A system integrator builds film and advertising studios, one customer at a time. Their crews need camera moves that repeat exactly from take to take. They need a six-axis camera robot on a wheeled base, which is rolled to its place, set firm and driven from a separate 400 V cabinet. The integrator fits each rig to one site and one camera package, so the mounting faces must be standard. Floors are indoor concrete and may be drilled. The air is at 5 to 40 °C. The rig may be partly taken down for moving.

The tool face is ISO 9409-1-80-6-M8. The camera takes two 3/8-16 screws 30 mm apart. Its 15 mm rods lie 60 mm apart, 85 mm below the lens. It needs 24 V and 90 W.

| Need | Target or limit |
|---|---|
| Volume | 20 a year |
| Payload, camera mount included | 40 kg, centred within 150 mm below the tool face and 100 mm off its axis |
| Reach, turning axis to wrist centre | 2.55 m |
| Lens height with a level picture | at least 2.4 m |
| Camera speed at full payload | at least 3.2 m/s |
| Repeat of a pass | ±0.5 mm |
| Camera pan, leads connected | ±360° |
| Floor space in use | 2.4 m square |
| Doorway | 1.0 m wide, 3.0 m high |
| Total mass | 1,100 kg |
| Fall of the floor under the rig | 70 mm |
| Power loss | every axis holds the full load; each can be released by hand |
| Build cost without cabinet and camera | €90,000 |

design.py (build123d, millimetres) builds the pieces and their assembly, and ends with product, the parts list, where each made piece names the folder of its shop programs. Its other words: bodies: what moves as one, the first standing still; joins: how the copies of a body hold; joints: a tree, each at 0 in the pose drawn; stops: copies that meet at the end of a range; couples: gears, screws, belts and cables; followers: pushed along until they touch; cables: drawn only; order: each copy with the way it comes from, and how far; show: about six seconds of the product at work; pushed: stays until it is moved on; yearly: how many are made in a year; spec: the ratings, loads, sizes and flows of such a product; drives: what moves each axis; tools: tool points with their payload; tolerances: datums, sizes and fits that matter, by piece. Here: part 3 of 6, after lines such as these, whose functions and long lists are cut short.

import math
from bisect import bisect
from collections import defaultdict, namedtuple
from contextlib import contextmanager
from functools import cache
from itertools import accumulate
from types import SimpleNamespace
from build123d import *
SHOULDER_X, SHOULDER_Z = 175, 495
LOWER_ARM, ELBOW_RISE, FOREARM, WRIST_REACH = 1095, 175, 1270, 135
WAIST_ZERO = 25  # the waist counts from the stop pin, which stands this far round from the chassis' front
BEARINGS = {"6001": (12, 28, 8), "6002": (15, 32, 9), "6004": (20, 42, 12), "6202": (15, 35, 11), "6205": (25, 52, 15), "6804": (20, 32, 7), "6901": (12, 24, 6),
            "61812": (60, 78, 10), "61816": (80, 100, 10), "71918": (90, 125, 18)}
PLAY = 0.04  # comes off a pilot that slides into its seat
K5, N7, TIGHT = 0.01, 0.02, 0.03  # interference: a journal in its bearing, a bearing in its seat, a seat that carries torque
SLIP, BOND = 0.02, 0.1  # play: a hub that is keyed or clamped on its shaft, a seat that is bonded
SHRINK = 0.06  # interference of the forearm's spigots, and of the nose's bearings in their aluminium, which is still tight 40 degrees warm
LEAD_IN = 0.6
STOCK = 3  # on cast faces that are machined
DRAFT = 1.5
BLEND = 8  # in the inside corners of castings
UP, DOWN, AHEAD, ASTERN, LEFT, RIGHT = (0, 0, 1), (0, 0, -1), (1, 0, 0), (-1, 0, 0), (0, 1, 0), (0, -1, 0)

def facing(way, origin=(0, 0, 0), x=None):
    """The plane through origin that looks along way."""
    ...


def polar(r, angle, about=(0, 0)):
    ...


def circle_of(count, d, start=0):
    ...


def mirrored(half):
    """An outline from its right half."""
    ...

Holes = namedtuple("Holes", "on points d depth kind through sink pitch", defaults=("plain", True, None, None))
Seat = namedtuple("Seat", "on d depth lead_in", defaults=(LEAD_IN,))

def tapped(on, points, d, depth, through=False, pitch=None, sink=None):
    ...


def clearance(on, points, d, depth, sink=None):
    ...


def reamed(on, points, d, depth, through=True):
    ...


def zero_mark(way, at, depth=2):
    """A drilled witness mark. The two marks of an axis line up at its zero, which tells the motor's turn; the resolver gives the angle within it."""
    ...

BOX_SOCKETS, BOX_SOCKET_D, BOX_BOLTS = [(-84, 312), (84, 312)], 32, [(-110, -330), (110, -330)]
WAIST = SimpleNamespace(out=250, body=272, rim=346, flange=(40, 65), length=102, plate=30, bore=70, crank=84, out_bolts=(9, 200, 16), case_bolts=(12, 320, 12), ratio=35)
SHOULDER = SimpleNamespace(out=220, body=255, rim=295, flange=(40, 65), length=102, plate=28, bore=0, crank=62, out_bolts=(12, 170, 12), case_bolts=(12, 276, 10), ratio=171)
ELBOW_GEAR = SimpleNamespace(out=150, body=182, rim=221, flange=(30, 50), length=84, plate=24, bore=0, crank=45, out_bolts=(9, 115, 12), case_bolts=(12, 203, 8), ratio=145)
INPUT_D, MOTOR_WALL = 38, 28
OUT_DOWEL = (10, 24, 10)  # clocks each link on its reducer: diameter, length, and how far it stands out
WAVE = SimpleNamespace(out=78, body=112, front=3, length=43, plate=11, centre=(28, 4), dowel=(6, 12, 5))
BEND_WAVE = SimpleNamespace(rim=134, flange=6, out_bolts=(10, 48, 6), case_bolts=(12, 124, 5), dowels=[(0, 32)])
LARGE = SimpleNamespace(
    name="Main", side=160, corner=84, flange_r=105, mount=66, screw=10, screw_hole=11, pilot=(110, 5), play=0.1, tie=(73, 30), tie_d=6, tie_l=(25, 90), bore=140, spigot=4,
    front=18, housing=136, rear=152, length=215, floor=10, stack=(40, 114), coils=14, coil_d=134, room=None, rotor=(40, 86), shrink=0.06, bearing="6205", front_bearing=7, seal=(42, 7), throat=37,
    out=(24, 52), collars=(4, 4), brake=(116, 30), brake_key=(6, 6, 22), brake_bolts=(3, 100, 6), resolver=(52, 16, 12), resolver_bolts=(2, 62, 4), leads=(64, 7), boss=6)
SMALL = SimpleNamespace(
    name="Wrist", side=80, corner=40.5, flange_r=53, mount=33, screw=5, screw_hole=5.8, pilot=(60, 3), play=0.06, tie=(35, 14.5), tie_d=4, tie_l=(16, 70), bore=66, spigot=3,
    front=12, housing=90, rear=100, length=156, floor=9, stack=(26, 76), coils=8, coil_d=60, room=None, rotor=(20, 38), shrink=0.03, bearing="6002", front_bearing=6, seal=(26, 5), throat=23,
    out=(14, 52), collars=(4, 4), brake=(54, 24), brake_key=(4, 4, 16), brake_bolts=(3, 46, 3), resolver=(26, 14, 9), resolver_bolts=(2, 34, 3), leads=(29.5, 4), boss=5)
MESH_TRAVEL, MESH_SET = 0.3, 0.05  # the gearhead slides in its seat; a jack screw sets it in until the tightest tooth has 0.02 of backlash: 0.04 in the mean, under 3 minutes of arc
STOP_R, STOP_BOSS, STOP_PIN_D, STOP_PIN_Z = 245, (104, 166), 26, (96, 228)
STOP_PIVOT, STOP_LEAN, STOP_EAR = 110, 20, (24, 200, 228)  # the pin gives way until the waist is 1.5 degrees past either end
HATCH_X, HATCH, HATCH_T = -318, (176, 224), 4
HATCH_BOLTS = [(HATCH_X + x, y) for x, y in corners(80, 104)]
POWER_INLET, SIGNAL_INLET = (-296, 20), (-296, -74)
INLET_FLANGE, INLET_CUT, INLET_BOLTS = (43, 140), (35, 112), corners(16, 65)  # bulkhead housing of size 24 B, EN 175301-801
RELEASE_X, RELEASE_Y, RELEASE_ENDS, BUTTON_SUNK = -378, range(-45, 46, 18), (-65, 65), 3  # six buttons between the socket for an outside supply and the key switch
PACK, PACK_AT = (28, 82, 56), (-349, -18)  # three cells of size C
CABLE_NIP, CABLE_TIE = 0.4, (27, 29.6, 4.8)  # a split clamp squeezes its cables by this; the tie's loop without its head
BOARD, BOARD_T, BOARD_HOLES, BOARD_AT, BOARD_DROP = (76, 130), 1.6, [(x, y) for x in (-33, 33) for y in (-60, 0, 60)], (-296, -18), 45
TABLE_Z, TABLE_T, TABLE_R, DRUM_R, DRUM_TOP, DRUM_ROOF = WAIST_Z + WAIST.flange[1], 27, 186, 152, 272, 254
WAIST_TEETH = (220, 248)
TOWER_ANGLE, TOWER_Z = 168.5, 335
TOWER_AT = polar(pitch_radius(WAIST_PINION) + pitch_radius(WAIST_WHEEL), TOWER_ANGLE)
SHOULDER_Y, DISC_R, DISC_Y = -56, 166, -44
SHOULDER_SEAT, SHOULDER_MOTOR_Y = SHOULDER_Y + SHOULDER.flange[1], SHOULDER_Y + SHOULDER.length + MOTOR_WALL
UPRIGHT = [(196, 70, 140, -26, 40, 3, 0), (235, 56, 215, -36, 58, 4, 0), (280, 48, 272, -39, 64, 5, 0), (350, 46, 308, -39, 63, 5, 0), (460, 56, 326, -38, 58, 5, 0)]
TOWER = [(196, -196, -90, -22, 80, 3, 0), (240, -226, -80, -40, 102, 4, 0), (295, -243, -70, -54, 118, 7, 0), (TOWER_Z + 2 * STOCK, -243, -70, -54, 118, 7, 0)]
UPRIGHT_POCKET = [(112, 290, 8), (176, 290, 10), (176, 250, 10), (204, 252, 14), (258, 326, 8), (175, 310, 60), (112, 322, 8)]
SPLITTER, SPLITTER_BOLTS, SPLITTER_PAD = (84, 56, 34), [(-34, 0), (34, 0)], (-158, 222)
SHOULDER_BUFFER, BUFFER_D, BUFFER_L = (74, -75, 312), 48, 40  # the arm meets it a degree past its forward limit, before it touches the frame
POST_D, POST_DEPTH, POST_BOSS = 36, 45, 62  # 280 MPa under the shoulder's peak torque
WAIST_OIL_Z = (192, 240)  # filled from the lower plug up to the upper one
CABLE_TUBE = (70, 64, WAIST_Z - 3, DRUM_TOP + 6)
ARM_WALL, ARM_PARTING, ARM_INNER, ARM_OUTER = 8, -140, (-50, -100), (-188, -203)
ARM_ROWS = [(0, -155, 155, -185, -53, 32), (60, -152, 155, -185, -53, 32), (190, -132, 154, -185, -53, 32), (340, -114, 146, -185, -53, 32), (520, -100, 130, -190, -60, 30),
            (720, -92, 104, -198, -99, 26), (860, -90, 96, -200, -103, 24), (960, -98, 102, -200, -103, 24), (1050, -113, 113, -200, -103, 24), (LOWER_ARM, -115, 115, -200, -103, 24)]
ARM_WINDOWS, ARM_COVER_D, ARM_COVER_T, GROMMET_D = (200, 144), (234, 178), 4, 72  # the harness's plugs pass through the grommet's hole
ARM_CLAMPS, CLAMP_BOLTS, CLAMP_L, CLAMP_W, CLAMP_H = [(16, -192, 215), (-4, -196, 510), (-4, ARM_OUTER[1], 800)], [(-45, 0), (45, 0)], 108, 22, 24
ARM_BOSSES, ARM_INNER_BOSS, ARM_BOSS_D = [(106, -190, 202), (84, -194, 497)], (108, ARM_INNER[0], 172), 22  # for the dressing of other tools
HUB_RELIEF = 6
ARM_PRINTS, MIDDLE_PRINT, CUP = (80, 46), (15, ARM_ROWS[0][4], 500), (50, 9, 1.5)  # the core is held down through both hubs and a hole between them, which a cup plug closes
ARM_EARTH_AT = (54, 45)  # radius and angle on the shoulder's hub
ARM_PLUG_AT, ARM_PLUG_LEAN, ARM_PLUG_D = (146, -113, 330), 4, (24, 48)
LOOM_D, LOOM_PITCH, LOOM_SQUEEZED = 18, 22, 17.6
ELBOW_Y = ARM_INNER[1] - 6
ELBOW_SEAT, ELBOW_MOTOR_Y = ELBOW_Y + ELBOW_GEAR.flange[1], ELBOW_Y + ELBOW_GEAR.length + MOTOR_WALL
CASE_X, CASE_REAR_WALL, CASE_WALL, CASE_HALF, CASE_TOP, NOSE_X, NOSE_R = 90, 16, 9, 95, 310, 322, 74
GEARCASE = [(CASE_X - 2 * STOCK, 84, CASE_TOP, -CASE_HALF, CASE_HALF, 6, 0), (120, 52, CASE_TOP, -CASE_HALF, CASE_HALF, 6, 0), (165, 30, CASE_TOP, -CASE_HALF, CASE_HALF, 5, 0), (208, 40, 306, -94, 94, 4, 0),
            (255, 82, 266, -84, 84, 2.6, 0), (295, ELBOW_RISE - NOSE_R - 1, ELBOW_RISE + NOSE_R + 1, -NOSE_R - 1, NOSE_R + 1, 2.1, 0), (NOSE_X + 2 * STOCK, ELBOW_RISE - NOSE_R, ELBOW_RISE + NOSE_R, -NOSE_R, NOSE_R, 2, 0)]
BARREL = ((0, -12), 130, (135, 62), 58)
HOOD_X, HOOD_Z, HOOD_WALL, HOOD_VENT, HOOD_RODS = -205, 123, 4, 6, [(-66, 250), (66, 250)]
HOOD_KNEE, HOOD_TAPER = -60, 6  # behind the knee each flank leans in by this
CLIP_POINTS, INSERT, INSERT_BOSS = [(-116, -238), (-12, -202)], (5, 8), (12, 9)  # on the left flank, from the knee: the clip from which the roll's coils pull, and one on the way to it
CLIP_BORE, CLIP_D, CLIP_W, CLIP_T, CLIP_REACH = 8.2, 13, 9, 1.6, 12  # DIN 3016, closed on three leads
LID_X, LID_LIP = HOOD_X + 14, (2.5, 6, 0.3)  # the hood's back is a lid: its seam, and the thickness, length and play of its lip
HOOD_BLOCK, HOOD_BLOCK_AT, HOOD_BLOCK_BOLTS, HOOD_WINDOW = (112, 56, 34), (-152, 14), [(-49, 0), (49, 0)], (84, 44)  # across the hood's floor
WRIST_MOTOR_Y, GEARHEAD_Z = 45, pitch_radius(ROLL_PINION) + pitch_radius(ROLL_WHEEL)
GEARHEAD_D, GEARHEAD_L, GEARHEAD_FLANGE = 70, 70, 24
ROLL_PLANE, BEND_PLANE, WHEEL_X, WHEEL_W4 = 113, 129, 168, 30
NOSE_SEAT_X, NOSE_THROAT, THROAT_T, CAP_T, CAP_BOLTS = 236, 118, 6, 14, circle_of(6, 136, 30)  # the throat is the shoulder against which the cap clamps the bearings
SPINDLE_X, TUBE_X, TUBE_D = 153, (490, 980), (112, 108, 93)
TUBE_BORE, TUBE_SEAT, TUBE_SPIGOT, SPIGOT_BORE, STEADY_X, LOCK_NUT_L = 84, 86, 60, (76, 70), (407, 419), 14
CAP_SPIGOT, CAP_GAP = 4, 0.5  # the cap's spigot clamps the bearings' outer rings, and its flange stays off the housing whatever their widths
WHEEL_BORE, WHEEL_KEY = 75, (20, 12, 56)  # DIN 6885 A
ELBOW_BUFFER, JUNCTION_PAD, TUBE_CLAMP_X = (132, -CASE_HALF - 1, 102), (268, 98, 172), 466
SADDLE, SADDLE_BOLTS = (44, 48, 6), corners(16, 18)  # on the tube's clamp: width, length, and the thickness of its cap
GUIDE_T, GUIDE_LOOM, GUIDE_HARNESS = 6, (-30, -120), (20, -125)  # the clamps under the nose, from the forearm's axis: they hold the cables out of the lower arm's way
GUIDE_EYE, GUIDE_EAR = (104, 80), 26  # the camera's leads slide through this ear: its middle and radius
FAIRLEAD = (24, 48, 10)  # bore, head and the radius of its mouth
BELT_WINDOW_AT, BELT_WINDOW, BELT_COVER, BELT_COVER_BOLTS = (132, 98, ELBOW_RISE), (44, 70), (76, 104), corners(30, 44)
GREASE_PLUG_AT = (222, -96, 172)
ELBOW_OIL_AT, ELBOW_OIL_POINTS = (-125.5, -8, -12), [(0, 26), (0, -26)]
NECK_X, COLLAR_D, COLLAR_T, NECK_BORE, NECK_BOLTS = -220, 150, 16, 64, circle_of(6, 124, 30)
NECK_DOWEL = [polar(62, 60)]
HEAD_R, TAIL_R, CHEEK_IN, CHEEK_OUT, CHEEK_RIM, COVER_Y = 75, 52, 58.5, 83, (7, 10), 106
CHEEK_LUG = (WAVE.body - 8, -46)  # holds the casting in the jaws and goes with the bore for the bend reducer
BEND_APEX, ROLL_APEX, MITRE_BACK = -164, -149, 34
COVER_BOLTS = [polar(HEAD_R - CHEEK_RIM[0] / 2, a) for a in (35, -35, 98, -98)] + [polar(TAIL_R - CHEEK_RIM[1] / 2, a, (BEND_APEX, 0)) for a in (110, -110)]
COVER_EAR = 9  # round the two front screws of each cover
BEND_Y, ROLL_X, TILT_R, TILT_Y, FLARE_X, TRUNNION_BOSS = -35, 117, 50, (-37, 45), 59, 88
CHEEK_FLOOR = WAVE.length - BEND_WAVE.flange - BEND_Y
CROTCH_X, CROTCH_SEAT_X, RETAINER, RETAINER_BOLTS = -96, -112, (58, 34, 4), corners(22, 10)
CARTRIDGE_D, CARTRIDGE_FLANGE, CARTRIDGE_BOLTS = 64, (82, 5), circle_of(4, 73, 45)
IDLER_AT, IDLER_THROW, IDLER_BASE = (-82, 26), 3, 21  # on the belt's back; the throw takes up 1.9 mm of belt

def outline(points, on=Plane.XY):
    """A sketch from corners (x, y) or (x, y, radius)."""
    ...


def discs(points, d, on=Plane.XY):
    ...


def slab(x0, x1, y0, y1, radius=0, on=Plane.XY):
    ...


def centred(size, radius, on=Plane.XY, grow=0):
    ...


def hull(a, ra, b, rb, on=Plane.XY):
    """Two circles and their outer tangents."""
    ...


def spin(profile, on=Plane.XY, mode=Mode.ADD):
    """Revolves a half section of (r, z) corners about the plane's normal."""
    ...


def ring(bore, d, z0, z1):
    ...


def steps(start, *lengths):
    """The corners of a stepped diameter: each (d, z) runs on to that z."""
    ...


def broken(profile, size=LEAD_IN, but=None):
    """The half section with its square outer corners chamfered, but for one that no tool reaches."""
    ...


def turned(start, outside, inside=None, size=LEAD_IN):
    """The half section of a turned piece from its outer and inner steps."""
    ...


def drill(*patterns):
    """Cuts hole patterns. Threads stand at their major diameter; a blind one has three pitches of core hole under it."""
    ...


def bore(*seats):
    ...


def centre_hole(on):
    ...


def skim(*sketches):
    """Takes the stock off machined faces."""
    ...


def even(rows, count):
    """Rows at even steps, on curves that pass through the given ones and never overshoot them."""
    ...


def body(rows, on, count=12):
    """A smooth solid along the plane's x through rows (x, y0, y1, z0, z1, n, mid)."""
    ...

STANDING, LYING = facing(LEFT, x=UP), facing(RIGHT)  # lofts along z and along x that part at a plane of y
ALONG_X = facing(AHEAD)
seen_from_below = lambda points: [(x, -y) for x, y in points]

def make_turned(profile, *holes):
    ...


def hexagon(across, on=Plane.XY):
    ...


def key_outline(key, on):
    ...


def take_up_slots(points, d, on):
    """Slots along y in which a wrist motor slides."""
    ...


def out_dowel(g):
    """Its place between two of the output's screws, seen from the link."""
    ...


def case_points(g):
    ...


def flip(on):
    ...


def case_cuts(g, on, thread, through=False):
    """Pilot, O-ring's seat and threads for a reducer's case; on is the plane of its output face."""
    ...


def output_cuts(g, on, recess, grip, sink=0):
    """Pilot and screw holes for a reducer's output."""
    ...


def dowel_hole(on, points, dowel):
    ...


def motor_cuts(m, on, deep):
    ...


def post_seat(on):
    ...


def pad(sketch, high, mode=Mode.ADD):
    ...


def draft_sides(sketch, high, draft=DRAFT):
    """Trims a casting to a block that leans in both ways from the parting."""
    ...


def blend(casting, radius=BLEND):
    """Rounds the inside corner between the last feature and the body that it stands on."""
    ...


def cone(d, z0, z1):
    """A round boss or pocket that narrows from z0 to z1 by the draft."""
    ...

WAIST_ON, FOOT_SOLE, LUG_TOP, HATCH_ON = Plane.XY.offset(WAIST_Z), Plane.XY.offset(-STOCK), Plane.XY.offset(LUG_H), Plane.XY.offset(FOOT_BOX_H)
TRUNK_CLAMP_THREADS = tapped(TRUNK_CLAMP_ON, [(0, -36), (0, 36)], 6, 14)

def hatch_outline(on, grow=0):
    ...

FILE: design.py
def make_lug():
    with BuildPart() as lug:
        extrude(hull((0, 0), 6, (-9, 0), 3), 1)
        spin(ring(0, 5.5, 7, 18), facing(ASTERN, (0, 0, 3)))
        drill(Holes(Plane.XY.offset(1), [(0, 0)], 6.4, 1))
    return lug.part


HATCH_TOP = HATCH_ON.offset(HATCH_T)
POWER_INLET_ON = facing(UP, HATCH_TOP.from_local_coords(POWER_INLET))
BOARD_POINTS = [(BOARD_AT[0] + x, BOARD_AT[1] + y) for x, y in BOARD_HOLES]
RELEASE_BOLTS, PACK_BOLTS = [(RELEASE_X, -82), (RELEASE_X, 82)], [(PACK_AT[0], PACK_AT[1] + side * (PACK[1] / 2 + 6)) for side in (-1, 1)]

HATCH_HOLES = [clearance(HATCH_TOP, HATCH_BOLTS, 5, HATCH_T), clearance(HATCH_TOP, RELEASE_BOLTS, 4, HATCH_T), clearance(HATCH_TOP, BOARD_POINTS, 3, HATCH_T),
               clearance(HATCH_TOP, PACK_BOLTS, 3, HATCH_T), clearance(POWER_INLET_ON, INLET_BOLTS, 4, HATCH_T),
               Holes(HATCH_TOP, [(RELEASE_X, y) for y in (*RELEASE_Y, *RELEASE_ENDS)], 14, HATCH_T), Holes(HATCH_TOP, [SIGNAL_INLET], BOX_SOCKET_D + 0.4, HATCH_T)]


def make_connector_plate():
    with BuildPart() as plate:
        extrude(hatch_outline(HATCH_ON), HATCH_T)
        extrude(centred(INLET_CUT, 2, POWER_INLET_ON), -HATCH_T, mode=Mode.SUBTRACT)
        drill(*HATCH_HOLES)
    return plate.part


def make_power_inlet():
    """Its contacts are crimped on and pushed into their modules after the trunks have been threaded."""
    with BuildPart() as inlet:
        extrude(centred(INLET_FLANGE, 4), 4)
        extrude(centred(INLET_CUT, 5, grow=3), 28)
        extrude(centred(INLET_CUT, 3, grow=-0.5), -16)
        extrude(centred(INLET_CUT, 3, Plane.XY.offset(28), -0.5), -14, mode=Mode.SUBTRACT)
        extrude(discs([(x, y) for x in (-9, 0, 9) for y in range(-45, 46, 10)], 2.5, Plane.XY.offset(14)), 9)
        drill(clearance(Plane.XY.offset(4), INLET_BOLTS, 4, 4))
    return inlet.part


PACK_THREADS = tapped(HATCH_ON, PACK_BOLTS, 3, 8, True)


def make_backup_pack():
    with BuildPart() as pack:
        under = facing(DOWN, HATCH_ON.from_local_coords(PACK_AT))
        extrude(centred(PACK[:2], 4, under), PACK[2])
        extrude(centred((10, PACK[1] + 22), 4, under), PACK_THREADS.depth)
        drill(PACK_THREADS)
    return pack.part


def make_board():
    with BuildPart() as board:
        extrude(slab(-BOARD[0] / 2, BOARD[0] / 2, -BOARD[1] / 2, BOARD[1] / 2), BOARD_T)
        drill(Holes(Plane.XY.offset(BOARD_T), BOARD_HOLES, 3.2, BOARD_T))
    return board.part


def make_spacer():
    with BuildPart() as spacer:
        extrude(hexagon(5.5), -BOARD_DROP)
        drill(*SPACER_THREADS)
    return spacer.part


SPACER_THREADS = [tapped(on, [(0, 0)], 3, 10, True) for on in (Plane.XY, facing(DOWN, (0, 0, -BOARD_DROP)))]
RELEASE_THREADS = tapped(HATCH_ON, RELEASE_BOLTS, 4, 10, True)


def make_brake_release():
    """The buttons lie under the plate's face, where no boot or cable presses them, and are live only while the key is turned."""
    with BuildPart() as unit:
        extrude(slab(RELEASE_X - 14, RELEASE_X + 14, -87, 87, 4, HATCH_ON), -32)
        extrude(discs([(RELEASE_X, y) for y in RELEASE_Y], 12, HATCH_ON), HATCH_T - BUTTON_SUNK)
        extrude(discs([(RELEASE_X, y) for y in RELEASE_ENDS], 13, HATCH_ON), HATCH_T + 6)
        extrude(discs([(RELEASE_X, RELEASE_ENDS[0])], 9, HATCH_TOP.offset(6)), -8, mode=Mode.SUBTRACT)
        extrude(slab(RELEASE_X - 1, RELEASE_X + 1, RELEASE_ENDS[1] - 4, RELEASE_ENDS[1] + 4, on=HATCH_TOP.offset(6)), -8, mode=Mode.SUBTRACT)
        drill(RELEASE_THREADS)
    return unit.part


STOP_TIP, STOP_TOP = (z - STOP_PIVOT for z in STOP_PIN_Z)
STOP_PIN = broken([(0, STOP_TIP), (5, STOP_TIP), (STOP_PIN_D / 2, STOP_TIP + 4), (STOP_PIN_D / 2, STOP_TOP), (0, STOP_TOP)], 2)
STOP_PIN_HOLE = reamed(facing(AHEAD, (STOP_PIN_D / 2, 0, 0)), [(0, 0)], 12.1, STOP_PIN_D)


def make_stop_pin():
    with BuildPart() as pin:
        spin(STOP_PIN)
        centre_hole(Plane.XY.offset(STOP_TOP))
        drill(STOP_PIN_HOLE)
    return pin.part


# ---------------------------------------------------------------- frame
SHOULDER_ON, TOWER_ON = facing(LEFT, (SHOULDER_X, SHOULDER_Y, SHOULDER_Z)), facing(UP, (*TOWER_AT, TOWER_Z), LEFT)
SHOULDER_MOTOR_ON = facing(LEFT, (SHOULDER_X, SHOULDER_MOTOR_Y, SHOULDER_Z), ASTERN)
FRAME_SPLITTER_ON, FRAME_BUFFER_ON = facing(RIGHT, (0, *SPLITTER_PAD)), facing(RIGHT, SHOULDER_BUFFER)
WAIST_PILOT, WAIST_THREADS = case_cuts(WAIST, WAIST_ON, TABLE_T + 3, True)
SHOULDER_PILOT, SHOULDER_THREADS = case_cuts(SHOULDER, SHOULDER_ON, 23)
TOWER_PILOT, TOWER_THREADS = motor_cuts(LARGE, TOWER_ON, 6)
SHOULDER_MOTOR_PILOT, SHOULDER_MOTOR_THREADS = motor_cuts(LARGE, SHOULDER_MOTOR_ON, MOTOR_WALL)
TUBE_SEAL = (CABLE_TUBE[0], 90, 7)
GEAR_BEARING_SEAT = Seat(facing(DOWN, (0, 0, DRUM_ROOF)), BEARINGS["61816"][1] - N7, BEARINGS["61816"][2])
TUBE_SEAL_SEAT = Seat(GEAR_BEARING_SEAT.on.offset(-GEAR_BEARING_SEAT.depth), *TUBE_SEAL[1:])
FRAME_SPLITTER_THREADS, FRAME_POST_SEAT = tapped(FRAME_SPLITTER_ON, SPLITTER_BOLTS, 5, 12), post_seat(FRAME_BUFFER_ON)
WAIST_OIL = tapped(facing(LEFT, (0, DRUM_R - 1, 0)), [(0, -z) for z in WAIST_OIL_Z], 12, 19, True, 1.5, (19, 0))
SHOULDER_OIL = tapped(SHOULDER_MOTOR_ON, [(0, 100), (0, -100)], 12, MOTOR_WALL, True, 1.5)
FRAME_MARKS = [zero_mark(UP, (*polar(TABLE_R - 7, -WAIST_ZERO), TABLE_Z + TABLE_T + 2)), zero_mark(AHEAD, (SHOULDER_X + DISC_R - 1, DISC_Y + 9, SHOULDER_Z))]


@cache
def frame_skin():
    between = lambda z0, z1: slab(-300, 300, z0, z1, on=facing(RIGHT))
    with BuildPart() as tower:
        add(body(TOWER, STANDING, 8))
        draft_sides(between(TOWER[0][0] + 1, TOWER_Z + STOCK + 2), 130)
    with BuildPart() as frame:
        spin(ring(0, 2 * TABLE_R, TABLE_Z - 10, TABLE_Z + TABLE_T + 10))
        draft_sides(between(TABLE_Z - 2 * STOCK + 0.3, TABLE_Z + TABLE_T + 3), 200, 1.2)
        spin([(0, TABLE_Z), (DRUM_R, TABLE_Z), (DRUM_R, DRUM_TOP + 3, 14), (0, DRUM_TOP + 3)])
        draft_sides(between(0, DRUM_TOP + 2.5), 200, 1.2)
        add(tower.part)
        add(body(UPRIGHT, STANDING))
        blend(frame)
        spin([(0, DISC_Y), (DISC_R - 2, DISC_Y, 4), (DISC_R, 0), (DISC_R - 2, 30, 50), (DISC_R - 34, SHOULDER_MOTOR_Y + STOCK, 12), (0, SHOULDER_MOTOR_Y + STOCK)], facing(LEFT, (SHOULDER_X, 0, SHOULDER_Z)))
        for way in (LEFT, RIGHT):
            pad(centred((STOP_R - 140, STOP_EAR[2] - STOP_EAR[1]), 4, facing(way, (-STOP_R / 2 - 90, 0, sum(STOP_EAR[1:]) / 2))), STOP_EAR[0] / 2)
        pad(slab(-48, 48, -34, 34, 10, FRAME_SPLITTER_ON.offset(-20)), 20 + STOCK)
        blend(frame, BLEND / 2)
        pad(hull((0, 0), POST_BOSS / 2 + 1, (0, DRUM_TOP - SHOULDER_BUFFER[2]), POST_BOSS / 2 - 9, FRAME_BUFFER_ON.offset(SHOULDER_BUFFER[1])), -SHOULDER_BUFFER[1] - STOCK)
        spin(cone(POST_BOSS - 2, -2 * STOCK, STOCK), FRAME_BUFFER_ON)
    return frame.part


@cache
def frame_cores():
    """The room of the waist gears, the room of the shoulder reducer, and the pocket in the upright."""
    with BuildPart() as waist:
        r = WAIST.body / 2 - STOCK
        spin([(0, TABLE_Z - 50), (r, TABLE_Z - 45), (r, DRUM_ROOF, 3), (41, DRUM_ROOF), (41, DRUM_TOP + 26), (0, DRUM_TOP + 28)])
        spin([(0, WAIST_TEETH[0] - 6), (42, WAIST_TEETH[0] - 6, 5), (42, TOWER_Z - 5), (0, TOWER_Z - 5)], facing(UP, (*TOWER_AT, 0)))
    with BuildPart() as shoulder:
        back, r = SHOULDER_Y + SHOULDER.length + 1.5, SHOULDER.body / 2 - STOCK
        spin([(0, DISC_Y - 30), (SHOULDER.rim / 2 + 3.5, DISC_Y - 30), (SHOULDER.rim / 2 + 4.5, DISC_Y), (SHOULDER.rim / 2 + 3, SHOULDER_SEAT - STOCK), (r, SHOULDER_SEAT - STOCK), (r - 1, back), (52, back), (51, SHOULDER_MOTOR_Y + 30), (0, SHOULDER_MOTOR_Y + 30)],
             facing(LEFT, (SHOULDER_X, 0, SHOULDER_Z)))
    with BuildPart() as pocket:
        extrude(outline(UPRIGHT_POCKET, facing(RIGHT, (0, 42, 0))), 42 - DISC_Y + 30)
    return waist.part, shoulder.part, pocket.part


def make_frame():
    with BuildPart() as frame:
        add(frame_skin())
        for core in frame_cores():
            add(core, mode=Mode.SUBTRACT)
        extrude(discs([(0, 0)], 2 * TABLE_R + 10, WAIST_PILOT.on), 20, mode=Mode.SUBTRACT)
        skim(slab(-100, 100, -100, 100, on=TOWER_ON), discs([(0, 0)], 2 * DISC_R, SHOULDER_MOTOR_ON), slab(-56, 56, -40, 40, on=FRAME_SPLITTER_ON), discs([(0, 0)], POST_BOSS + 2, FRAME_BUFFER_ON))
        extrude(discs([(0, 0)], SHOULDER.rim + 3, SHOULDER_PILOT.on), STOCK + 1, mode=Mode.SUBTRACT)
        bore(WAIST_PILOT, SHOULDER_PILOT, TOWER_PILOT, SHOULDER_MOTOR_PILOT, GEAR_BEARING_SEAT, TUBE_SEAL_SEAT, FRAME_POST_SEAT)
        drill(WAIST_THREADS, SHOULDER_THREADS, TOWER_THREADS, SHOULDER_MOTOR_THREADS, FRAME_SPLITTER_THREADS, WAIST_OIL, SHOULDER_OIL, *FRAME_MARKS)
    return frame.part


# ---------------------------------------------------------------- lower arm
ARM_HUBS = [(SHOULDER, facing(LEFT, (0, SHOULDER_Y, 0)), 24), (ELBOW_GEAR, facing(LEFT, (0, ELBOW_Y, LOWER_ARM)), 23)]
ARM_CUTS = [output_cuts(g, on, 6, grip) for g, on, grip in ARM_HUBS]
ARM_DOWELS = [dowel_hole(on, out_dowel(g), OUT_DOWEL) for g, on, _ in ARM_HUBS]
ARM_MARKS = [zero_mark(AHEAD, (ARM_ROWS[0][2] - 0.5, -92, 0)), zero_mark(ASTERN, (ARM_ROWS[-1][1], -133, LOWER_ARM))]
relief_d = lambda g: g.out_bolts[1] - 34
ARM_CLAMPING = [Holes(on.offset(-HUB_RELIEF), circle_of(4, relief_d(g) - 16), 9, grip + 2 - HUB_RELIEF) for g, on, grip in ARM_HUBS]  # for holding on the mill
ARM_EARTH = tapped(Plane(ARM_CUTS[0][1].on.location * Rot(0, 0, ARM_EARTH_AT[1]) * Pos(ARM_EARTH_AT[0], 0)), [(0, 0)], 6, 12, sink=(32, 0))
CUP_SEAT = Seat(facing(LEFT, MIDDLE_PRINT), CUP[0], 2 * ARM_WALL)
ARM_COVER_ON = [facing(RIGHT, (0, y, z)) for y, z in zip(ARM_OUTER, (0, LOWER_ARM))]
ARM_COVER_BOLTS = [circle_of(6, d - 18, 30) for d in ARM_COVER_D]
ARM_COVER_THREADS = [tapped(on, points, 5, ARM_WALL + 4, True) for on, points in zip(ARM_COVER_ON, ARM_COVER_BOLTS)]
CLAMP_ON = [facing(RIGHT, at) for at in ARM_CLAMPS]
CLAMP_THREADS = [tapped(on, CLAMP_BOLTS, 6, 17, True) for on in CLAMP_ON]
ARM_BOSS_THREADS = [tapped(facing(RIGHT, at), [(0, 0)], 6, 14, True) for at in ARM_BOSSES]
ARM_PLUG_HOLE = Holes(Plane(Pos(ARM_PLUG_AT) * Rot(0, -ARM_PLUG_LEAN, DRAFT) * ALONG_X.location), [(0, 0)], ARM_PLUG_D[0], ARM_WALL + 1)


def facets(x0, x1, y0, y1, c, wall):
    """The lower arm's section from its outer face over the parting in front to the inner face, and the same at the rear."""
    x0, x1, y0, y1, c = x0 + wall, x1 - wall, y0 + wall, y1 - wall, c - 0.6 * wall
    lean = lambda y: abs(y - ARM_PARTING) * math.tan(math.radians(DRAFT))
    side = lambda x, way: [(x - way * (c + lean(y0 + c)), y0), (x - way * lean(y0 + c), y0 + c), (x, ARM_PARTING), (x - way * lean(y1 - c), y1 - c), (x - way * (c + lean(y1 - c)), y1)]
    return side(x1, 1), side(x0, -1)


def arm_beam(wall):
    """The faceted beam, ending in a half round about each axis."""
    with BuildPart() as beam:
        sections = [(z, facets(*row, wall)) for z, *row in even(ARM_ROWS, 21)]
        add(Solid.make_loft([Wire.make_polygon([(x, y, z) for x, y in front + rear[::-1]]) for z, (front, rear) in sections]))
        for (z, (front, _)), turn in ((sections[0], 180), (sections[-1], -180)):
            revolve(outline([(0, front[0][1]), *front, (0, front[-1][1])], Plane.XY.offset(z)), Axis((0, 0, z), (0, turn, 0)), 180)
    return beam.part


@cache
def arm_skin():
    with BuildPart() as arm:
        add(arm_beam(0))
        for (g, on, _), cover, d in zip(ARM_HUBS, ARM_COVER_ON, ARM_COVER_D):
            spin(cone(g.out + 22, -4, 6 + STOCK), on)
            spin(cone(g.out - 2 * STOCK, 10, STOCK), on, Mode.SUBTRACT)
            spin(cone(relief_d(g), STOCK, -HUB_RELIEF), on, Mode.SUBTRACT)
            spin(cone(d + 4, -8, STOCK), cover)
        for on in CLAMP_ON:
            pad(slab(-CLAMP_L / 2 - 3, CLAMP_L / 2 + 3, -CLAMP_W / 2 - 3, CLAMP_W / 2 + 3, 6, on.offset(-12)), 12 + STOCK)
            blend(arm, BLEND / 2)
        for on in (*[threads.on for threads in ARM_BOSS_THREADS], facing(LEFT, ARM_INNER_BOSS)):
            spin(cone(ARM_BOSS_D, -10, 0), on)
        spin(cone(CUP[0] + 22, -12, 0), CUP_SEAT.on)
    return arm.part


@cache
def arm_core():
    """It rests in the two windows. Three prints in the cope, 8,000 mm2 of resin sand, take its 1.5 kN of lift."""
    with BuildPart() as core:
        add(arm_beam(ARM_WALL))
        for (g, on, grip), cover, d in zip(ARM_HUBS, ARM_COVER_ON, ARM_WINDOWS):
            spin([(0, -grip - 2), (g.out / 2 - 6, -grip - 2), (g.out / 2 + 6, 0), (0, 0)], on, Mode.SUBTRACT)
            spin(cone(d + 1, -ARM_WALL - 8, 30), cover)
        for on, d in zip((*[on for _, on, _ in ARM_HUBS], CUP_SEAT.on), (*ARM_PRINTS, CUP[0] - STOCK)):
            spin(cone(d, -30, 35), on)
    return core.part


def make_lower_arm():
    with BuildPart() as arm:
        add(arm_skin())
        add(arm_core(), mode=Mode.SUBTRACT)
        skim(*[discs([(0, 0)], pilot.d + 26, pilot.on) for pilot, _ in ARM_CUTS], *[discs([(0, 0)], d + 8, on) for on, d in zip(ARM_COVER_ON, ARM_COVER_D)], *[slab(-60, 60, -16, 16, on=on) for on in CLAMP_ON])
        bore(*[pilot for pilot, _ in ARM_CUTS], CUP_SEAT)
        drill(*[holes for _, holes in ARM_CUTS], *ARM_COVER_THREADS, *CLAMP_THREADS, *ARM_CLAMPING, ARM_PLUG_HOLE, ARM_EARTH, *ARM_DOWELS, *ARM_MARKS, *ARM_BOSS_THREADS)
    return arm.part


def make_core_plug():
    neck, head = (d / 2 for d in ARM_PLUG_D)
    return make_turned([(0, -ARM_WALL - 4), (neck - 1, -ARM_WALL - 4), (neck + 1.5, -ARM_WALL - 0.3), (neck, -ARM_WALL - 0.3), (neck, 0), (head, 0), (head, 3, 2), (0, 3)])


def make_cup_plug():
    r, high, wall = (CUP[0] + 2 * TIGHT) / 2, *CUP[1:]
    return make_turned([(0, -high), (r, -high, 2 * wall), (r, 0), (r - wall, 0), (r - wall, wall - high, wall), (0, wall - high)])


def make_hub_cover(k):
    with BuildPart() as cover:
        spin(ring(GROMMET_D, ARM_COVER_D[k], 0, ARM_COVER_T))
        drill(clearance(Plane.XY.offset(ARM_COVER_T), ARM_COVER_BOLTS[k], 5, ARM_COVER_T))
    return cover.part


CLAMP_HOLES = clearance(Plane.XY.offset(8), CLAMP_BOLTS, 6, 8)


def loom_clamp_outline(on):
    half, r = CLAMP_L / 2, LOOM_D / 2 + 0.3
    with BuildSketch(on) as sketch:
        add(outline(mirrored([(half, 0), (half, 8, 2), (36, 8, 3.5), (36, CLAMP_H, 8)])))
        with Locations(*[(k * LOOM_PITCH, 0) for k in (-1, 0, 1)]):
            SlotOverall(2 * LOOM_SQUEEZED, 2 * r, rotation=90, mode=Mode.SUBTRACT)
    return sketch.sketch


def make_loom_clamp():
    with BuildPart() as clamp:
        extrude(loom_clamp_outline(Plane.XZ), CLAMP_W / 2, both=True)
        drill(CLAMP_HOLES)
    return clamp.part


# ---------------------------------------------------------------- elbow housing
ELBOW_ON, ELBOW_MOTOR_ON = facing(LEFT, (0, ELBOW_Y, 0)), facing(LEFT, (0, ELBOW_MOTOR_Y, 0), UP)
CASE_REAR, NOSE_ON = facing(ASTERN, (CASE_X, 0, 0)), facing(AHEAD, (NOSE_X, 0, ELBOW_RISE))
BEND_MOTOR_ON, ROLL_MOTOR_ON = (facing(ASTERN, (CASE_X, side * WRIST_MOTOR_Y, ELBOW_RISE), UP) for side in (-1, 1))
GEARHEAD_ON = facing(AHEAD, (CASE_X, 0, ELBOW_RISE + GEARHEAD_Z))
GEARHEAD_MOTOR_ON = flip(GEARHEAD_ON.offset(-GEARHEAD_FLANGE))
ELBOW_BUFFER_ON, JUNCTION_ON = facing(RIGHT, ELBOW_BUFFER), facing(LEFT, JUNCTION_PAD)
ELBOW_PILOT, ELBOW_THREADS = case_cuts(ELBOW_GEAR, ELBOW_ON, 17)
ELBOW_MOTOR_PILOT, ELBOW_MOTOR_THREADS = motor_cuts(LARGE, ELBOW_MOTOR_ON, MOTOR_WALL)
WRIST_MOTOR_CUTS = [motor_cuts(SMALL, on, CASE_REAR_WALL) for on in (BEND_MOTOR_ON, ROLL_MOTOR_ON)]
GEARHEAD_SEAT, GEARHEAD_THREADS = Seat(flip(GEARHEAD_ON), GEARHEAD_D, CASE_REAR_WALL), motor_cuts(SMALL, flip(GEARHEAD_ON), 0)[1]
MESH_SCREW = tapped(facing(UP, (CASE_X + CASE_REAR_WALL / 2, 0, CASE_TOP + 1)), [(0, 0)], 8, CASE_TOP - ELBOW_RISE - GEARHEAD_Z - GEARHEAD_D / 2 + 2, True)
ELBOW_MARK = zero_mark(ASTERN, (-BARREL[1] + 1.5, ELBOW_SEAT + 10, 0))
HOOD_THREADS = tapped(CASE_REAR, seen_from_below(HOOD_RODS), 6, CASE_REAR_WALL, True)
NOSE_SEAT, NOSE_THROAT_SEAT = Seat(NOSE_ON, BEARINGS["71918"][1] - SHRINK, NOSE_X - NOSE_SEAT_X), Seat(NOSE_ON.offset(NOSE_SEAT_X - NOSE_X), NOSE_THROAT, THROAT_T, 0)
CAP_THREADS = tapped(NOSE_ON, CAP_BOLTS, 5, 13)
ELBOW_POST_SEAT, JUNCTION_THREADS = post_seat(ELBOW_BUFFER_ON), tapped(JUNCTION_ON, SPLITTER_BOLTS, 5, 12)

BELT_WINDOW_ON = facing(LEFT, BELT_WINDOW_AT)
BELT_COVER_THREADS = tapped(BELT_WINDOW_ON, BELT_COVER_BOLTS, 5, 10)
ELBOW_CLAMPING = Holes(facing(RIGHT, (0, ELBOW_SEAT - STOCK, 0)), [(112, -52), (150, 5)], 9, ELBOW_MOTOR_Y - ELBOW_SEAT + 2 * STOCK)  # for holding on the mill
GREASE_PLUG = tapped(facing(RIGHT, GREASE_PLUG_AT), [(0, 0)], 12, 24, True, 1.5)
ELBOW_OIL = tapped(facing(ASTERN, ELBOW_OIL_AT), ELBOW_OIL_POINTS, 12, 16, True, 1.5, (19, 1))
ELBOW_OIL_WAYS = Holes(ELBOW_OIL.on, ELBOW_OIL_POINTS, 10.5, 92)


@cache
def elbow_skin():
    with BuildPart() as housing:
        add(body(GEARCASE, LYING, 26))
        draft_sides(slab(CASE_X - STOCK - 2, NOSE_X + STOCK + 1.5, 0, 330, on=facing(RIGHT)), 110)
        for y in (ELBOW_SEAT - STOCK, ELBOW_MOTOR_Y + STOCK):
            pad(hull(*BARREL, facing(RIGHT)), -y)
        for d, sunk, on in ((POST_BOSS + 2, 30, ELBOW_BUFFER_ON), (28, 10, GREASE_PLUG.on)):
            spin(cone(d, -sunk, STOCK), on)
            blend(housing, BLEND / 2)
        pad(centred(BELT_COVER, 8, BELT_WINDOW_ON.offset(-9), 1), 9 + STOCK)
        blend(housing, BLEND / 2)
        pad(slab(-46, 46, -32, 32, 10, JUNCTION_ON.offset(-34)), 34 + STOCK)
        blend(housing, BLEND / 2)
    return housing.part


@cache
def elbow_cores():
    """The gearcase, and the room of the elbow reducer."""
    with BuildPart() as gears:
        front = NOSE_SEAT_X - THROAT_T
        rows = [(x, z0 + CASE_WALL + 3, z1 - CASE_WALL, y0 + CASE_WALL, y1 - CASE_WALL, n, mid) for x, z0, z1, y0, y1, n, mid in even(GEARCASE, 14)]
        add(body(rows, LYING, 14))
        extrude(slab(-200, 200, -100, 400, on=ALONG_X.offset(CASE_X + CASE_REAR_WALL)), front - CASE_X - CASE_REAR_WALL, mode=Mode.INTERSECT)
        spin(ring(0, POST_BOSS, -POST_DEPTH - 7, 0), ELBOW_BUFFER_ON, Mode.SUBTRACT)
        spin(ring(0, NOSE_THROAT - 4, front - 10 - NOSE_X, 40), NOSE_ON)
        spin(ring(0, GEARHEAD_D - 6, -40, CASE_REAR_WALL + 10), GEARHEAD_ON)
        pad(centred(BELT_WINDOW, 10, BELT_WINDOW_ON.offset(-18), 0.5), 45)
    with BuildPart() as reducer:
        back, r = ELBOW_Y + ELBOW_GEAR.length + 1.5, ELBOW_GEAR.body / 2 - STOCK
        spin([(0, ELBOW_SEAT - 30), (r - 0.5, ELBOW_SEAT - 30), (r + 0.5, ELBOW_SEAT), (r - 0.5, back), (52, back), (51, ELBOW_MOTOR_Y + 30), (0, ELBOW_MOTOR_Y + 30)], facing(LEFT))
    return gears.part, reducer.part


MOTOR_SEAT_X = LARGE.side / 2 + 2


def gearhead_slot():
    """The seat that guides the gearhead toward the forearm's wheel."""
    with BuildSketch(GEARHEAD_SEAT.on) as sketch:
        SlotCenterToCenter(2 * MESH_TRAVEL, GEARHEAD_D, rotation=90)
    return sketch.sketch


def make_elbow_housing():
    with BuildPart() as housing:
        add(elbow_skin())
        for core in elbow_cores():
            add(core, mode=Mode.SUBTRACT)
        skim(slab(-150, MOTOR_SEAT_X, -150, 150, on=facing(LEFT, ELBOW_MOTOR_ON.origin)), discs([(0, 0)], ELBOW_GEAR.rim + 5, ELBOW_PILOT.on), slab(-110, 110, -320, -HOOD_Z + 1, on=CASE_REAR),
             discs([(0, 0)], 2 * NOSE_R + 10, NOSE_ON), discs([(0, 0)], POST_BOSS + 2, ELBOW_BUFFER_ON), discs([(0, 0)], 32, GREASE_PLUG.on), centred(BELT_COVER, 0, BELT_WINDOW_ON, 4), slab(-50, 50, -36, 36, on=JUNCTION_ON))
        bore(ELBOW_PILOT, ELBOW_MOTOR_PILOT, NOSE_SEAT, NOSE_THROAT_SEAT, ELBOW_POST_SEAT)
        for slot in (gearhead_slot(), *[take_up_slots([(0, 0)], seat.d, seat.on) for seat, _ in WRIST_MOTOR_CUTS]):
            extrude(slot, -CASE_REAR_WALL, mode=Mode.SUBTRACT)
            chamfer(housing.edges(Select.LAST).group_by(Axis.X)[0], LEAD_IN)
        drill(ELBOW_THREADS, ELBOW_MOTOR_THREADS, HOOD_THREADS, CAP_THREADS, JUNCTION_THREADS, GREASE_PLUG, ELBOW_OIL, ELBOW_OIL_WAYS, ELBOW_CLAMPING, BELT_COVER_THREADS)
        drill(GEARHEAD_THREADS, MESH_SCREW, ELBOW_MARK, *[holes for _, holes in WRIST_MOTOR_CUTS])
    return housing.part


def make_belt_cover():
    with BuildPart() as cover:
        extrude(centred(BELT_COVER, 8), ARM_COVER_T)
        drill(clearance(Plane.XY.offset(ARM_COVER_T), BELT_COVER_BOLTS, 5, ARM_COVER_T))
    return cover.part


HOOD_BLOCK_ON = facing(DOWN, (*HOOD_BLOCK_AT, HOOD_Z + HOOD_WALL), LEFT)
HOOD_BLOCK_HOLES = clearance(HOOD_BLOCK_ON.offset(HOOD_WALL), HOOD_BLOCK_BOLTS, 5, HOOD_WALL)
HOOD_ROD_HOLES = Holes(ALONG_X.offset(CASE_X), HOOD_RODS, 7, CASE_X - HOOD_X)
HOOD_FLANK = Plane((HOOD_KNEE, CASE_HALF, 0), (HOOD_KNEE - HOOD_X, HOOD_TAPER, 0), (-HOOD_TAPER, HOOD_KNEE - HOOD_X, 0))

INSERT_HOLES = Holes(HOOD_FLANK, CLIP_POINTS, INSERT[0], INSERT_BOSS[1])
CLIP_LOOP = facing(AHEAD, (0, -CLIP_REACH, CLIP_D / 2))


def hood_body(wall):
    with BuildPart() as hood:
        rows = [(HOOD_X + wall, CASE_HALF - HOOD_TAPER, CASE_TOP - 12), (HOOD_KNEE, CASE_HALF, CASE_TOP), (CASE_X, CASE_HALF, CASE_TOP)]
        loft([outline(mirrored([(half - wall, HOOD_Z + wall, 16 - wall), (half - wall, top - wall, 42 - wall)]), ALONG_X.offset(x)) for x, half, top in rows], ruled=True)
        fillet(hood.faces().sort_by(Axis.X)[0].edges(), 12 - wall)
    return hood.part


def make_motor_hood():
    """A sleeve that slides on two rods. The motors' plugs lie 105 mm inside its open back."""
    with BuildPart() as hood:
        add(hood_body(0))
        add(hood_body(HOOD_WALL), mode=Mode.SUBTRACT)
        split(bisect_by=ALONG_X.offset(LID_X))
        extrude(discs(HOOD_RODS, 14, ALONG_X.offset(CASE_X)), LID_X - CASE_X)
        for y, z in HOOD_RODS:
            extrude(slab(*sorted((y, math.copysign(CASE_HALF - 2, y))), z - 1.5, z + 1.5, on=ALONG_X.offset(CASE_X)), -150)
        with BuildSketch(Plane.XY.offset(HOOD_Z)) as inlets:  # air for the three motors
            with Locations((-20, 0)), GridLocations(16, 90, 11, 2):
                SlotOverall(44, HOOD_VENT, rotation=90)
        extrude(inlets.sketch, HOOD_WALL + 1, mode=Mode.SUBTRACT)
        extrude(centred(HOOD_WINDOW, 6, HOOD_BLOCK_ON), HOOD_WALL, mode=Mode.SUBTRACT)
        extrude(discs(CLIP_POINTS, INSERT_BOSS[0], HOOD_FLANK.offset(-HOOD_WALL / 2)), HOOD_WALL / 2 - INSERT_BOSS[1])
        drill(HOOD_ROD_HOLES, HOOD_BLOCK_HOLES, INSERT_HOLES)
    return hood.part


def make_lead_clip():
    """A rubber-lined P-clip; its band and lining are drawn as one."""
    with BuildPart() as clip:
        extrude(slab(-CLIP_W / 2, CLIP_W / 2, -CLIP_REACH, CLIP_W / 2 + 1, 2), CLIP_T)
        spin(ring(CLIP_BORE, CLIP_D, -CLIP_W / 2, CLIP_W / 2), CLIP_LOOP)
        drill(clearance(Plane.XY.offset(CLIP_T), [(0, 0)], 4, CLIP_T))
    return clip.part


def make_hood_lid():
    thick, long, play = LID_LIP
    with BuildPart() as lip:
        add(hood_body(HOOD_WALL + play))
        split(bisect_by=ALONG_X.offset(LID_X + long), keep=Keep.BOTTOM)
    with BuildPart() as lid:
        add(hood_body(0))
        split(bisect_by=ALONG_X.offset(LID_X), keep=Keep.BOTTOM)
        add(lip.part)
        add(hood_body(HOOD_WALL + play + thick), mode=Mode.SUBTRACT)
        extrude(discs(HOOD_RODS, 14, ALONG_X.offset(LID_X)), HOOD_X + 2 - LID_X)
        with BuildSketch(ALONG_X.offset(HOOD_X)) as outlets:
            with Locations((0, 268)), GridLocations(52, 12, 2, 3):
                SlotOverall(44, HOOD_VENT)
        extrude(outlets.sketch, LID_X - HOOD_X, mode=Mode.SUBTRACT)
        drill(HOOD_ROD_HOLES)
    return lid.part


# ---------------------------------------------------------------- forearm: z runs along the tube, from axis 3
NOSE_BEARING = BEARINGS["71918"]
NOSE_SEAL = (110, 125, 8)
STACK_END = NOSE_X - CAP_SPIGOT
NOSE_CAP = turned(STACK_END, [(NOSE_BEARING[1] - 0.2, NOSE_X + CAP_GAP), (2 * NOSE_R, NOSE_X + CAP_T)], [(NOSE_THROAT, NOSE_X + CAP_T - NOSE_SEAL[2]), (NOSE_SEAL[1], NOSE_X + CAP_T)], 0.5)
NOSE_CAP_HOLES = clearance(Plane.XY.offset(NOSE_X + CAP_T), CAP_BOLTS, 5, CAP_T)
SPACER_L = STACK_END - NOSE_SEAT_X - 2 * NOSE_BEARING[2]  # both spacers are faced to suit their pair of bearings
OUTER_SPACER = turned(0, [(NOSE_BEARING[1] - 0.2, SPACER_L)], [(115, SPACER_L)])
INNER_SPACER = turned(0, [(100, SPACER_L)], [(NOSE_BEARING[0] + 0.2, SPACER_L)])
LOCK_THREAD = (70, 2, SPINDLE_X, WHEEL_X + 4)  # for the bearing lock nut: it runs out under the wheel, so that the nut draws the stack tight
SPINDLE = broken(steps(SPINDLE_X, (LOCK_THREAD[0], LOCK_THREAD[3] + 1.5 * LOCK_THREAD[1]), (WHEEL_BORE - 0.03, NOSE_SEAT_X + 2), (NOSE_BEARING[0] + K5, STACK_END), (100, NOSE_X + 3), (NOSE_SEAL[0], NOSE_X + CAP_T + 6), (TUBE_D[0], NOSE_X + 40))
                 + steps(TUBE_CLAMP_X - 24, (TUBE_D[1], TUBE_X[0])) + steps(TUBE_X[0], (TUBE_SEAT + SHRINK, TUBE_X[0] + TUBE_SPIGOT))
                 + steps(SPINDLE_X, (BEARINGS["6004"][1] - N7, SPINDLE_X + 12), (36, SPINDLE_X + 24), (30, STEADY_X[0]), (BEARINGS["6804"][1] + SLIP, STEADY_X[1]), (SPIGOT_BORE[0], TUBE_X[0] + TUBE_SPIGOT))[::-1])
WHEEL_KEY_SEAT = facing(AHEAD, (WHEEL_BORE / 2 - 7.5, 0, (WHEEL_X + NOSE_SEAT_X) / 2 + 4), UP)
FOREARM_TUBE = broken([*steps(TUBE_X[0], (TUBE_D[1], TUBE_X[0] + TUBE_SPIGOT / 2 + 8)), (TUBE_D[2] / 2, TUBE_X[1]),
                       *steps(TUBE_X[0], (TUBE_SEAT, TUBE_X[0] + TUBE_SPIGOT + 1), (TUBE_BORE, TUBE_X[1] - TUBE_SPIGOT - 1), (TUBE_SEAT, TUBE_X[1]))[::-1]], 0.3)
# Spindle, tube and collar are clocked in a jig while they are shrunk together. The pins' holes are then drilled and reamed through both parts at once.
# Two cross pins in each spigot, flush with the tube: the radius of their outer ends, their place along it and their length
TUBE_PINS = [(TUBE_D[1] / 2, TUBE_X[0] + TUBE_SPIGOT / 2, 16), (TUBE_D[2] / 2 + 0.5, TUBE_X[1] - TUBE_SPIGOT / 2, 12)]
TUBE_PIN_HOLES = [[reamed(facing(way, (0, way[1] * (r + 1), x)), [(0, 0)], 8 - TIGHT, long + 2) for way in (LEFT, RIGHT)] for r, x, long in TUBE_PINS]
SPINDLE_MARK, NOSE_MARK = zero_mark(AHEAD, (TUBE_D[0] / 2, 0, NOSE_X + CAP_T + 12)), zero_mark(LEFT, (0, NOSE_R, NOSE_X + CAP_T / 2), 1.5)
COLLAR_X, COLLAR_END = FOREARM + NECK_X, FOREARM + BEND_APEX - MITRE_BACK
WRIST_COLLAR = broken(steps(TUBE_X[1] - TUBE_SPIGOT, (TUBE_SEAT + SHRINK, TUBE_X[1]), (TUBE_D[2], COLLAR_X - 36)) + [(53, COLLAR_X - COLLAR_T)] + steps(COLLAR_X - COLLAR_T, (COLLAR_D, COLLAR_X), (NECK_BORE - PLAY, COLLAR_END))
                      + steps(TUBE_X[1] - TUBE_SPIGOT, (SPIGOT_BORE[1], COLLAR_X - 20), (36, COLLAR_END - 12), (BEARINGS["6004"][1] - N7, COLLAR_END))[::-1], 0.8)
COLLAR_HOLES = clearance(facing(DOWN, (0, 0, COLLAR_X - COLLAR_T)), NECK_BOLTS, 6, COLLAR_T)
COLLAR_PIN_HOLES = [h._replace(on=Plane(Rot(0, 0, 90) * h.on.location)) for h in TUBE_PIN_HOLES[1]]
COLLAR_DOWEL_HOLE = reamed(COLLAR_HOLES.on, NECK_DOWEL, 6.1, COLLAR_T)


def make_nose_cap():
    return make_turned(NOSE_CAP, NOSE_CAP_HOLES, NOSE_MARK)


GUIDE_ON, GUIDE_BOLTS = NOSE_ON.offset(CAP_T), [p for p in CAP_BOLTS if p[1] < 0]
GUIDE_LOOM_ON = facing(AHEAD, GUIDE_ON.offset(GUIDE_T).from_local_coords(GUIDE_LOOM), UP)
GUIDE_HARNESS_ON = facing(ASTERN, GUIDE_ON.from_local_coords(GUIDE_HARNESS))
GUIDE_THREADS = [tapped(GUIDE_LOOM_ON, CLAMP_BOLTS, 6, GUIDE_T, True), tapped(GUIDE_HARNESS_ON, TRUNK_CLAMP_THREADS.points, 6, GUIDE_T, True)]

GUIDE_EYE_ON = facing(AHEAD, GUIDE_ON.offset(GUIDE_T).from_local_coords(GUIDE_EYE))


def make_cable_guide():
    with BuildPart() as plate:
        low, (y, z), r = GUIDE_LOOM[1] - CLAMP_L / 2 - 2, GUIDE_EYE, GUIDE_EAR
        ear = [(70, -50, 20), (y + r, z - r / 2, 20), (y + r, z + r, r - 1), (y - r, z + r, r - 1), (y - r, 10, 20), (62, -24, 4)]
        extrude(outline([(-70, -24, 4), (-70, -50, 20), (-44, low, 8), (36, low, 8), *ear], GUIDE_ON), GUIDE_T)
        extrude(discs([(0, 0)], TUBE_D[0] + 4, GUIDE_ON), GUIDE_T, mode=Mode.SUBTRACT)
        drill(clearance(GUIDE_ON.offset(GUIDE_T), GUIDE_BOLTS, 5, GUIDE_T), *GUIDE_THREADS, Holes(GUIDE_EYE_ON, [(0, 0)], BOX_SOCKET_D + 0.4, GUIDE_T))
    return plate.part


def make_fairlead():
    bore_d, head, r = FAIRLEAD
    return make_turned([(bore_d / 2, -GUIDE_T - 7, 2), *steps(-GUIDE_T - 7, (BOX_SOCKET_D, 0)), (head / 2, 0), (head / 2, r, 1), (bore_d / 2, r, r)])


def make_outer_spacer():
    return make_turned(OUTER_SPACER)


def make_inner_spacer():
    return make_turned(INNER_SPACER)


def make_spindle():
    with BuildPart() as spindle:
        spin(SPINDLE)
        extrude(key_outline(WHEEL_KEY, WHEEL_KEY_SEAT), 8, mode=Mode.SUBTRACT)
        drill(*TUBE_PIN_HOLES[0], SPINDLE_MARK)
    return spindle.part


def make_forearm_tube():
    return make_turned(FOREARM_TUBE, *TUBE_PIN_HOLES[0], *TUBE_PIN_HOLES[1])


def make_wrist_collar():
    return make_turned(WRIST_COLLAR, COLLAR_HOLES, COLLAR_DOWEL_HOLE, *COLLAR_PIN_HOLES)


TUBE_CLAMP_BORE = TUBE_D[1]
LEAD_D, LEAD_R, LEAD_SPACING = 4, TUBE_CLAMP_BORE / 2 + 8, 8
SADDLE_ON = facing(LEFT, (0, LEAD_R, 0))
SADDLE_THREADS = tapped(SADDLE_ON, SADDLE_BOLTS, 4, 8, True)


def cut_lead_grooves(y):
    extrude(discs([(k * LEAD_SPACING, y) for k in (-1, 0, 1)], LEAD_D), SADDLE[1], both=True, mode=Mode.SUBTRACT)


def make_tube_clamp():
    """A bought band clamp with a saddle for the three camera leads."""
    with BuildPart() as clamp:
        spin(ring(TUBE_CLAMP_BORE, TUBE_CLAMP_BORE + 4, -12, 12))
        extrude(centred(SADDLE[:2], 4, SADDLE_ON), -14)
        extrude(discs([(0, 0)], TUBE_CLAMP_BORE), SADDLE[1], both=True, mode=Mode.SUBTRACT)
        cut_lead_grooves(LEAD_R + CABLE_NIP / 2)
        drill(SADDLE_THREADS)
    return clamp.part


def make_saddle_cap():
    with BuildPart() as cap:
        extrude(centred(SADDLE[:2], 4, SADDLE_ON), SADDLE[2])
        cut_lead_grooves(LEAD_R - CABLE_NIP / 2)
        drill(clearance(SADDLE_ON.offset(SADDLE[2]), SADDLE_BOLTS, 4, SADDLE[2]))
    return cap.part


# ---------------------------------------------------------------- wrist
NECK_ON, BEND_ON = facing(ASTERN, (NECK_X, 0, 0)), facing(RIGHT, (0, BEND_Y, 0))
CHEEKS = [facing(way, (0, way[1] * CHEEK_OUT, 0)) for way in (RIGHT, LEFT)]
NECK_SEAT, NECK_THREADS = Seat(NECK_ON, NECK_BORE, COLLAR_END - COLLAR_X + 3), tapped(NECK_ON, NECK_BOLTS, 6, 16)
NECK_DOWEL_HOLE = reamed(NECK_ON, NECK_DOWEL, 6 - TIGHT, 13, False)
CHEEK_FLOORS = [facing(way, (0, way[1] * CHEEK_FLOOR, 0)) for way in (RIGHT, LEFT)]
CHEEK_T = CHEEK_FLOOR - CHEEK_IN
BEND_PILOT, BEND_THREADS = Seat(CHEEK_FLOORS[0], WAVE.body, CHEEK_FLOOR + CHEEK_LUG[1]), tapped(CHEEK_FLOORS[0], case_points(BEND_WAVE), BEND_WAVE.case_bolts[2], CHEEK_T, True)
IDLER_THREADS = [tapped(on, [(IDLER_AT[0] + IDLER_THROW, IDLER_AT[1])], 5, CHEEK_T, True) for on in CHEEK_FLOORS]
CARTRIDGE_ON = [on.shift_origin((x, on.origin.Y, 0)) for on, x in ((CHEEK_FLOORS[0], BEND_APEX), (CHEEK_FLOORS[1], ROLL_APEX), (CHEEK_FLOORS[1], 0))]
CARTRIDGE_CUTS = [(Seat(on, CARTRIDGE_D, CHEEK_FLOOR - end), tapped(on, CARTRIDGE_BOLTS, 4, 13)) for on, end in zip(CARTRIDGE_ON, (MITRE_BACK - 1, MITRE_BACK - 1, TILT_Y[1]))]
CROTCH_ON = facing(AHEAD, (CROTCH_X, 0, 0))
CROTCH_SEAT, CROTCH_THROAT = Seat(CROTCH_ON, BEARINGS["6001"][1] + SLIP, CROTCH_X - CROTCH_SEAT_X), Holes(ALONG_X.offset(CROTCH_SEAT_X), [(0, 0)], 23, 4)
RETAINER_THREADS = tapped(CROTCH_ON, RETAINER_BOLTS, 4, 10)
FORK_MARK = zero_mark(UP, (0, TILT_Y[1] + 8, TRUNNION_BOSS / 2))
GEAR_WAYS = [Seat(seat.on.offset(-seat.depth), 48, 20, 0) for seat, _ in CARTRIDGE_CUTS[:2]]
COVER_THREADS = [tapped(on, COVER_BOLTS, 3, 10) for on in CHEEKS]


def cheek_outline(inset, on, tail=None):
    return hull((0, 0), HEAD_R - inset, (BEND_APEX, 0), TAIL_R - (inset if tail is None else tail), on)


def cover_ears(on):
    x, y = (v + COVER_EAR for v in COVER_BOLTS[0])
    return slab(0, x, -y, y, COVER_EAR, on)


def belt_room(on):
    return cheek_outline(CHEEK_RIM[0], on, CHEEK_RIM[1])
